We need a 20 mm twist drill with a Morse 2 taper shank for the repair shops and small fabricators who drill mild steel and cast iron on pillar drills. They drill right through parts up to 90 mm thick, steel under a flood of soluble oil and cast iron dry. They sharpen their own drills on an ordinary grinding wheel, so it should still do the 90 mm after 10 mm has been ground away. Plan on 5,000 a year.

It goes straight into the spindle socket: Morse 2, DIN 228 form B, 17.780 mm at the gauge line, narrowing 0.04995 mm per mm, with the tang's end 75 mm behind that line and a 6.6 mm slot for the tang. Headroom is short with a vice on the table, so no more than 190 mm may stick out past the gauge line. Some customers run it in jig bushes, so the diameter has to be 20 h8 (19.967 to 20.000 mm), and stay there after those 10 mm of sharpening.

In mild steel they run about 400 rpm and 0.25 mm a turn. Reckon on 5 kN of thrust and 35 N·m together, and I'd like a factor of two on both. People knock these out with a drift and a hammer, day in, day out. The tail mustn't chip when they do, and the shank mustn't score the customer's spindle.

The designer's answer:

**What the cut asks for**

At 400 rpm a 20 mm drill cuts at π × 0.020 × 400 = 25 m/min. The edge gets hot, so it must keep its hardness hot. The body carries 5 kN of thrust and 35 N·m of torque together. The shank has a different life: it is wedged into a socket, then hammered out. One end must be hard and the other must tolerate bruising.

**Sharing out the length**

The limit is 190 mm beyond the gauge line. A 90 mm hole needs 90 mm of full-depth flute, plus 10 mm for sharpening and some open flute above the work where chips can escape. I make the full-depth flute 110 mm long, measured to the outer corners of the lips. A worn drill then still has 10 mm of full flute above a 90 mm hole.

From the gauge line outward come 5 mm of taper, a 14 mm neck, 4 mm of plain body, 28 mm of flute run-out, 110 mm of full flute and 5.6 mm of point. That is 166.6 mm. Another 30 mm of flute would give more sharpenings, but the drill would stick out 197 mm and buckle sooner.

**One steel, two hardnesses**

Carbon tool steel loses its edge at this cutting heat. Carbide tips would stand it, but they chip when the drill grabs at break-through and they don't suit an ordinary grinding wheel. High-speed steel M2 meets both needs.

A carbon steel shank could be butt-welded to an M2 body. That saves high-speed steel, but adds a weld in the torque path and a joint to align. I make the drill solid and accept the extra M2 in the shank.

Hardened all over, the tang could chip under the drift and the taper could score the spindle. So only the body is hardened, to 64 HRC right through, and the taper and tang stay annealed. The change falls in the middle of the neck, which is solid and 19 mm across. Shear there is only 16 × 35,000 / (π × 19³) = 26 MPa.

**Letting the taper drive**

The taper slopes 0.025 a side, far below the friction of dry steel at 0.1 or more, so it locks itself. Pushed home by 5 kN, it holds about 0.1 × 5,000 / (0.025 + 0.1) × 8.1 mm = 32 N·m, just under the cutting torque. If it starts to turn, friction no longer resists the axial push and the cones seat deeper. The limit is then 0.1 × 5,000 / 0.025 × 8.1 mm = 162 N·m. The cones press with 200 kN over about 3,000 mm², or 67 MPa, which annealed M2 bears easily.

The tang is 6.2 mm thick, with 0.4 mm of total play in the slot. Its last 8 mm are turned to 13.5 mm, which puts them at least 0.3 mm a side inside the line of the cone, so burrs from the drift stay clear of the socket. Its end corners are rounded at 2 mm.

**Flutes, web and lands**

Two right-hand flutes with a 97 mm lead give a helix of 33°, which is also the rake at the corner. A 20° helix would need a lead of 173 mm and cut less freely in steel. The rake face is slightly hollow, so that it meets the flank in a straight lip.

The web is 3 mm thick at the point and 4.4 mm where the run-out begins. A constant 4.4 mm would be stiffer, but the chisel edge, which pushes metal aside and doesn't cut it, would grow from 3.6 to 5.2 mm and raise the thrust.

Each land is 14.5 mm wide round the rim. If all of it touched the hole it would rub and heat, so along the working length only a 1.8 mm margin stays at full diameter. The rest drops by about 0.5 mm, with a rounded step of 2 mm radius.

The body is 19.984 mm at the corners and narrows by 0.08 mm over the 142 mm to the neck, so it doesn't bind. Ten millimetres of sharpening costs less than 0.006 mm of diameter.

**A point the user can grind again**

The point angle is 118°. A 90° point would be about 10 mm long, so it would travel further to break through. A flatter one wanders more at the start.

Each flank is part of a cone, which is what swinging a drill against a wheel produces. The cone's half angle is 54°, its apex lies 4 mm past the drill's axis, measured square to that axis, and it is tilted by 5° about the lip. This gives about 11° of relief at the corner and a chisel edge at about 123° to the lips.

**Making 5,000 a year**

- **Turning:** annealed bar is sawn and turned, with a centre hole in the tang and a temporary cone at the other end. These are the two centres for grinding. The shoulders at the neck have 0.4 mm radii, so the quench finds no sharp inside corner.
- **Milling:** the tang flats end in a 6 mm radius left by the cutter. Flutes and clearances are milled while the steel is soft. A form cutter would finish a flute in one pass, but our shop has neither that cutter nor a geared dividing head. For the flutes, a 10 mm ball mill follows the helix; it fits the flute's curl, which has a radius of about 6 mm.
- **Hardening:** the drill hangs point down in a salt bath as far as the neck, is quenched, then tempered twice at 560 °C. Hanging limits the bow.
- **Grinding:** the flutes are polished first. Taper and margins are then ground in one holding, so they share an axis. The smaller neck lets the wheel run off the margins. The point is ground last, which removes the temporary cone.
- **Finish:** steam oxide at 540 °C, below the temper, then oil. The film holds oil and helps keep chips from sticking, and it is too thin to change a fit.

Nothing is bought in and nothing is assembled. After inspection the drill is oiled and packed. The user wipes both cones dry, lines the tang up with the slot and pushes the shank home.

**Check against the brief**

- **90 mm through holes, also after 10 mm of sharpening:** met for reach, with 110 mm of full flute when new and 100 mm when worn. Chip clearing is to be tested; I expect to need pecking beyond about 60 mm.
- **Steel under soluble oil, cast iron dry:** not shown yet. Edge life in each needs a drilling trial at the full 90 mm before release.
- **No more than 190 mm past the gauge line:** met, at 166.6 mm.
- **20 h8, new and worn:** met at the nominal size, with 19.984 and 19.978 mm. To hold for every drill, a new one must be ground to 19.973 mm or more.
- **Morse 2 socket and slot:** met, with the standard cone, 75 mm to the tang's end and a 6.2 mm tang.
- **Factor of two on 5 kN and 35 N·m:** missed by the tang if the taper slips, as worked out below; the rest is to be tested. The taper reaches 162 N·m once it has seated deeper. I estimate 220 MPa of shear in the fluted section and buckling at about 15 kN.
- **Drift and spindle:** to be tested. The soft shank is there to bruise and not chip or score.
- **Sharpening on an ordinary wheel:** met by the steel and the conical flanks.
- **5,000 a year:** not costed. Milling the flutes takes an estimated 16 minutes a drill, or about 1,300 hours a year.

The main weak spot is the soft tang. If an oily or worn taper slips, the tang alone sees about 35,000 / (0.245 × 13.5 × 6.2²) = 275 MPa at its surface, roughly where annealed M2 yields. It has no factor of two by itself; in a jam it twists and doesn't shatter. This stays open: the tang must be hardened and tempered back to a tough state that yields in shear above 2 × 275 = 550 MPa, and then pass the drift test. The model still has it soft. The web may also lie up to about 0.1 mm off centre further back, because the drill isn't straightened after the quench. Once the drill is much shorter, the thicker web has to be thinned at the point.

design.py (build123d, millimetres) builds the pieces and their assembly, and ends with product, the parts list, where each made piece names the folder of its shop programs. Its other words: bodies: what moves as one, the first standing still; order: each copy with the way it comes from, and how far; show: about six seconds of the product at work; stands: false if it is held, hung or bolted down; spins: how it spins; part_of: the larger machine; yearly: how many are made in a year; spec: the ratings, loads, sizes and flows of such a product.

FILE: design.py
"""Two-flute twist drill, 20 mm, with a tanged Morse 2 shank: one piece of high-speed steel."""
from math import acos, asin, ceil, degrees, radians, sqrt, tan

from build123d import *


# The drill is built along Z, with the tang's end at z = 0 and the first lip along +X.
DIAMETER = 20
CORNER_Z = 236  # length to the outer corners of the lips
UNDERSIZE = 0.016  # on the diameter, the middle of h8
BACK_TAPER = 0.08  # on the diameter, from the point to the neck
NECK_D, NECK_END = 19, 94
SHOULDER_R = 0.4
BODY_HRC = 64  # right through; taper and tang stay soft and tough

# Shank: Morse taper 2 with tang, DIN 228 form B
GAUGE_D, GAUGE_Z, TAPER = 17.78, 75, 0.04995
SHANK_END = 80
TANG_D, TANG_TURNED, TANG_CHAMFER, TANG_CORNER_R = 13.5, 8, 0.5, 2  # under the taper, so that a bruise never touches the socket
TANG_THICK, TANG_FLAT, TANG_RUNOUT_R = 6.2, 10, 6  # 6.3 h13 at mid tolerance, for a slot of 6.6
TANG_ANGLE = -30  # from the first lip
CENTRE_PILOT, CENTRE_MOUTH, CENTRE_DEPTH, CENTRE_ANGLE = 1.6, 3.35, 3.5, 60  # centre hole DIN 332 A

# Flutes and lands: each runs out in a curve between its FULL and its END
FLUTES = 2
LEAD = 97  # right hand, a helix of 33 degrees
FLUTE_ANGLE = 97  # opening at the point
FLUTE_END, FLUTE_FULL = 98, 126
WEB, WEB_AT_SHANK = 3, 4.4  # thickness at the point and at FLUTE_FULL
MARGIN, MARGIN_STEP_R = 1.8, 2
CLEARANCE_D = 19
CLEARANCE_END, CLEARANCE_FULL = 118, 130
SECTION_STEP, OVERRUN = 4, 15  # between lofted sections; degrees that the clearance runs on into the flute

# Point: each flank is part of a cone that has the lip for one of its sides
POINT_ANGLE = 118
FLANK_CONE, FLANK_APEX, FLANK_TILT = 54, 4, 5  # half angle, apex past the axis, tilt about the lip
FLANK_REACH = 20  # radius of the cone, well past the heel

RADIUS = DIAMETER / 2
TAPER_START = TANG_TURNED + TANG_CHAMFER
HARD_FROM = (SHANK_END + NECK_END) / 2  # the hardness fades out in the solid neck
LIP_SLOPE = tan(radians(90 - POINT_ANGLE / 2))
LIP_REACH = sqrt(RADIUS**2 - (WEB / 2) ** 2)
POINT_END = CORNER_Z + RADIUS * LIP_SLOPE  # where a sharp cone would end

# Angles round the axis, in the plane of the corners
CORNER_ANGLE = degrees(asin(WEB / DIAMETER))
HEEL_ANGLE = CORNER_ANGLE + FLUTE_ANGLE
FLUTE_MIDDLE = CORNER_ANGLE + FLUTE_ANGLE / 2
MARGIN_ANGLE = CORNER_ANGLE - degrees(MARGIN / RADIUS)
LAND_END = HEEL_ANGLE - 360 / FLUTES
LAND_MIDDLE = (MARGIN_ANGLE + LAND_END) / 2


def polar(r, angle):
    return Vector(r, 0).rotate(Axis.Z, angle)


def taper_r(z):
    return (GAUGE_D + (z - GAUGE_Z) * TAPER) / 2


def body_r(z):
    return RADIUS - UNDERSIZE / 2 - BACK_TAPER / 2 * (CORNER_Z - z) / (CORNER_Z - NECK_END)


def on_helix(z, lift, toward):
    """Where a groove's section lies at z: turned by the lead and lifted away from the axis."""
    return Pos(Z=z) * Rot(Z=(z - CORNER_Z) * 360 / LEAD) * Pos(polar(lift, toward))


def run_out(z, end, full):
    return (max(full - z, 0) / (full - end)) ** 2


def flute_place(z):
    web = (WEB_AT_SHANK - WEB) / 2 * (CORNER_Z - z) / (CORNER_Z - FLUTE_FULL)
    return on_helix(z, web + (RADIUS - WEB_AT_SHANK / 2) * run_out(z, FLUTE_END, FLUTE_FULL), FLUTE_MIDDLE)


def clearance_place(z):
    return on_helix(z, (DIAMETER - CLEARANCE_D) * run_out(z, CLEARANCE_END, CLEARANCE_FULL), LAND_MIDDLE)


def flute_curve():
    """Rake face, hollowed so that it meets the flank in a straight lip, then the curl to the heel."""
    lip = [Vector(x, WEB / 2).rotate(Axis.Z, (x - LIP_REACH) * LIP_SLOPE * 360 / LEAD) for x in (RADIUS + 1, RADIUS / 2, 0)]
    with BuildLine() as curve:
        rake = ThreePointArc(*lip)
        curl = TangentArc(rake @ 1, polar(RADIUS, HEEL_ANGLE), tangent=rake % 1)
        Line(curl @ 1, curl @ 1 + curl % 1)
    return curve.wire()


def clearance_curve():
    """The lowered land, from past the heel to the rounded step behind the margin."""
    r, centre = CLEARANCE_D / 2, CLEARANCE_D / 2 + MARGIN_STEP_R
    foot = MARGIN_ANGLE - degrees(acos((RADIUS**2 + centre**2 - MARGIN_STEP_R**2) / (2 * RADIUS * centre)))
    with BuildLine() as curve:
        CenterArc((0, 0), r, LAND_END - OVERRUN, foot - LAND_END + OVERRUN)
        CenterArc(polar(centre, foot), MARGIN_STEP_R, foot + 180, -90)
    return curve.wire()


def groove(curve, middle, place, end):
    """The room that a cutter of this outline leaves along the helix."""
    with BuildSketch() as section:
        with BuildLine():
            add(curve)
            ThreePointArc(curve @ 0, polar(1.5 * RADIUS, middle), curve @ 1)
        make_face()
    with BuildPart() as cut:
        for z in range(end - SECTION_STEP, ceil(POINT_END) + SECTION_STEP, SECTION_STEP):
            with BuildSketch(place(z)):
                add(section.sketch)
        loft()
    return cut.part


def flank_plane():
    """Origin at the apex of the first flank's cone, z along the cone's axis toward the shank."""
    along_lip = Vector(1, 0, -LIP_SLOPE)
    apex = Vector(LIP_REACH, WEB / 2, CORNER_Z) - along_lip * (LIP_REACH + FLANK_APEX)
    return Plane(apex, z_dir=along_lip.rotate(Axis.Y, FLANK_CONE).rotate(Axis((0, 0, 0), along_lip), FLANK_TILT))


def flank():
    """All that lies outside the first flank's cone."""
    depth = FLANK_REACH / tan(radians(FLANK_CONE))
    with BuildPart() as cut:
        with BuildSketch(Plane.XZ):
            Polygon((0, 0), (0, -depth), (FLANK_REACH, -depth), (FLANK_REACH, depth), align=None)
        revolve(axis=Axis.Z)
    return flank_plane() * cut.part


def make_drill():
    flute = groove(flute_curve(), FLUTE_MIDDLE, flute_place, FLUTE_END)
    clearance = groove(clearance_curve(), LAND_MIDDLE, clearance_place, CLEARANCE_END)
    relief = flank()
    with BuildPart() as drill:
        # Turned outline: tang, taper, neck and body
        with BuildSketch(Plane.XZ) as outline:
            Polygon((0, 0), (TANG_D / 2, 0), (TANG_D / 2, TANG_TURNED),
                    (taper_r(TAPER_START), TAPER_START), (taper_r(SHANK_END), SHANK_END),
                    (NECK_D / 2, SHANK_END), (NECK_D / 2, NECK_END),
                    (body_r(NECK_END), NECK_END), (body_r(POINT_END), POINT_END), (0, POINT_END), align=None)
            fillet(outline.vertices().sort_by_distance((TANG_D / 2, 0))[0], TANG_CORNER_R)
            for shoulder in (taper_r(SHANK_END), SHANK_END), (NECK_D / 2, NECK_END):
                fillet(outline.vertices().sort_by_distance(shoulder)[0], SHOULDER_R)
        revolve(axis=Axis.Z)
        # Tang flats
        with BuildSketch(Plane.YZ.rotated((0, 0, TANG_ANGLE))):
            with GridLocations(TANG_THICK + DIAMETER, 0, 2, 1):
                RectangleRounded(DIAMETER, 2 * (TANG_FLAT + TANG_RUNOUT_R), TANG_RUNOUT_R)
        extrude(amount=RADIUS, both=True, mode=Mode.SUBTRACT)
        # Centre hole
        with Locations(Plane.XY.reverse()):
            CounterSinkHole(CENTRE_PILOT / 2, CENTRE_MOUTH / 2, CENTRE_DEPTH, CENTRE_ANGLE)
        # Flutes, body clearances and the flanks of the point
        for cut in flute, clearance, relief:
            with PolarLocations(0, FLUTES):
                add(cut, mode=Mode.SUBTRACT)
    return drill.part


if __name__ == "__main__":
    lying = Location(Plane((0, 0, RADIUS), x_dir=(0, -1, 0), z_dir=(1, 0, 0)))
    assembly = Compound(children=[
        lying * make_drill(),  # Drill-1
    ])

product = {
    "name": "Morse taper shank twist drill, 20 mm",
    "yearly": 5000,
    "pieces": {"Drill": {"folder": "drill", "material": "high-speed steel M2", "finish": "#28606b blackened steel"}},
    "bodies": {"drill": ["Drill-1"]},
    "order": [{"put": ["Drill-1"]}],
    # It doesn't spin freely: a spindle turns it by the taper, clockwise from the shank, at 400 rpm and feeds it 0.25 a turn
    "spins": {"axis": [1, 0, 0], "at": [0, 0, RADIUS]},
    "show": [{"move": {"spin": 1440}, "seconds": 6, "steady": True}],
    "stands": False,
    "part_of": "drilling machine",  # an exchangeable tool, held in the machine's Morse socket
    "spec": {
        "mates": [["Drill-1", "MT2 shank"]],
        "size": [round(POINT_END), DIAMETER, DIAMETER],
        "grams": 330,
        # Feed thrust in mild steel; 35 N m of torque act with it, through a socket that is no joint of this product
        "loads": [{"on": "Drill-1", "newtons": 5000, "way": [-1, 0, 0], "at": [POINT_END, 0, RADIUS]}],
    },
}
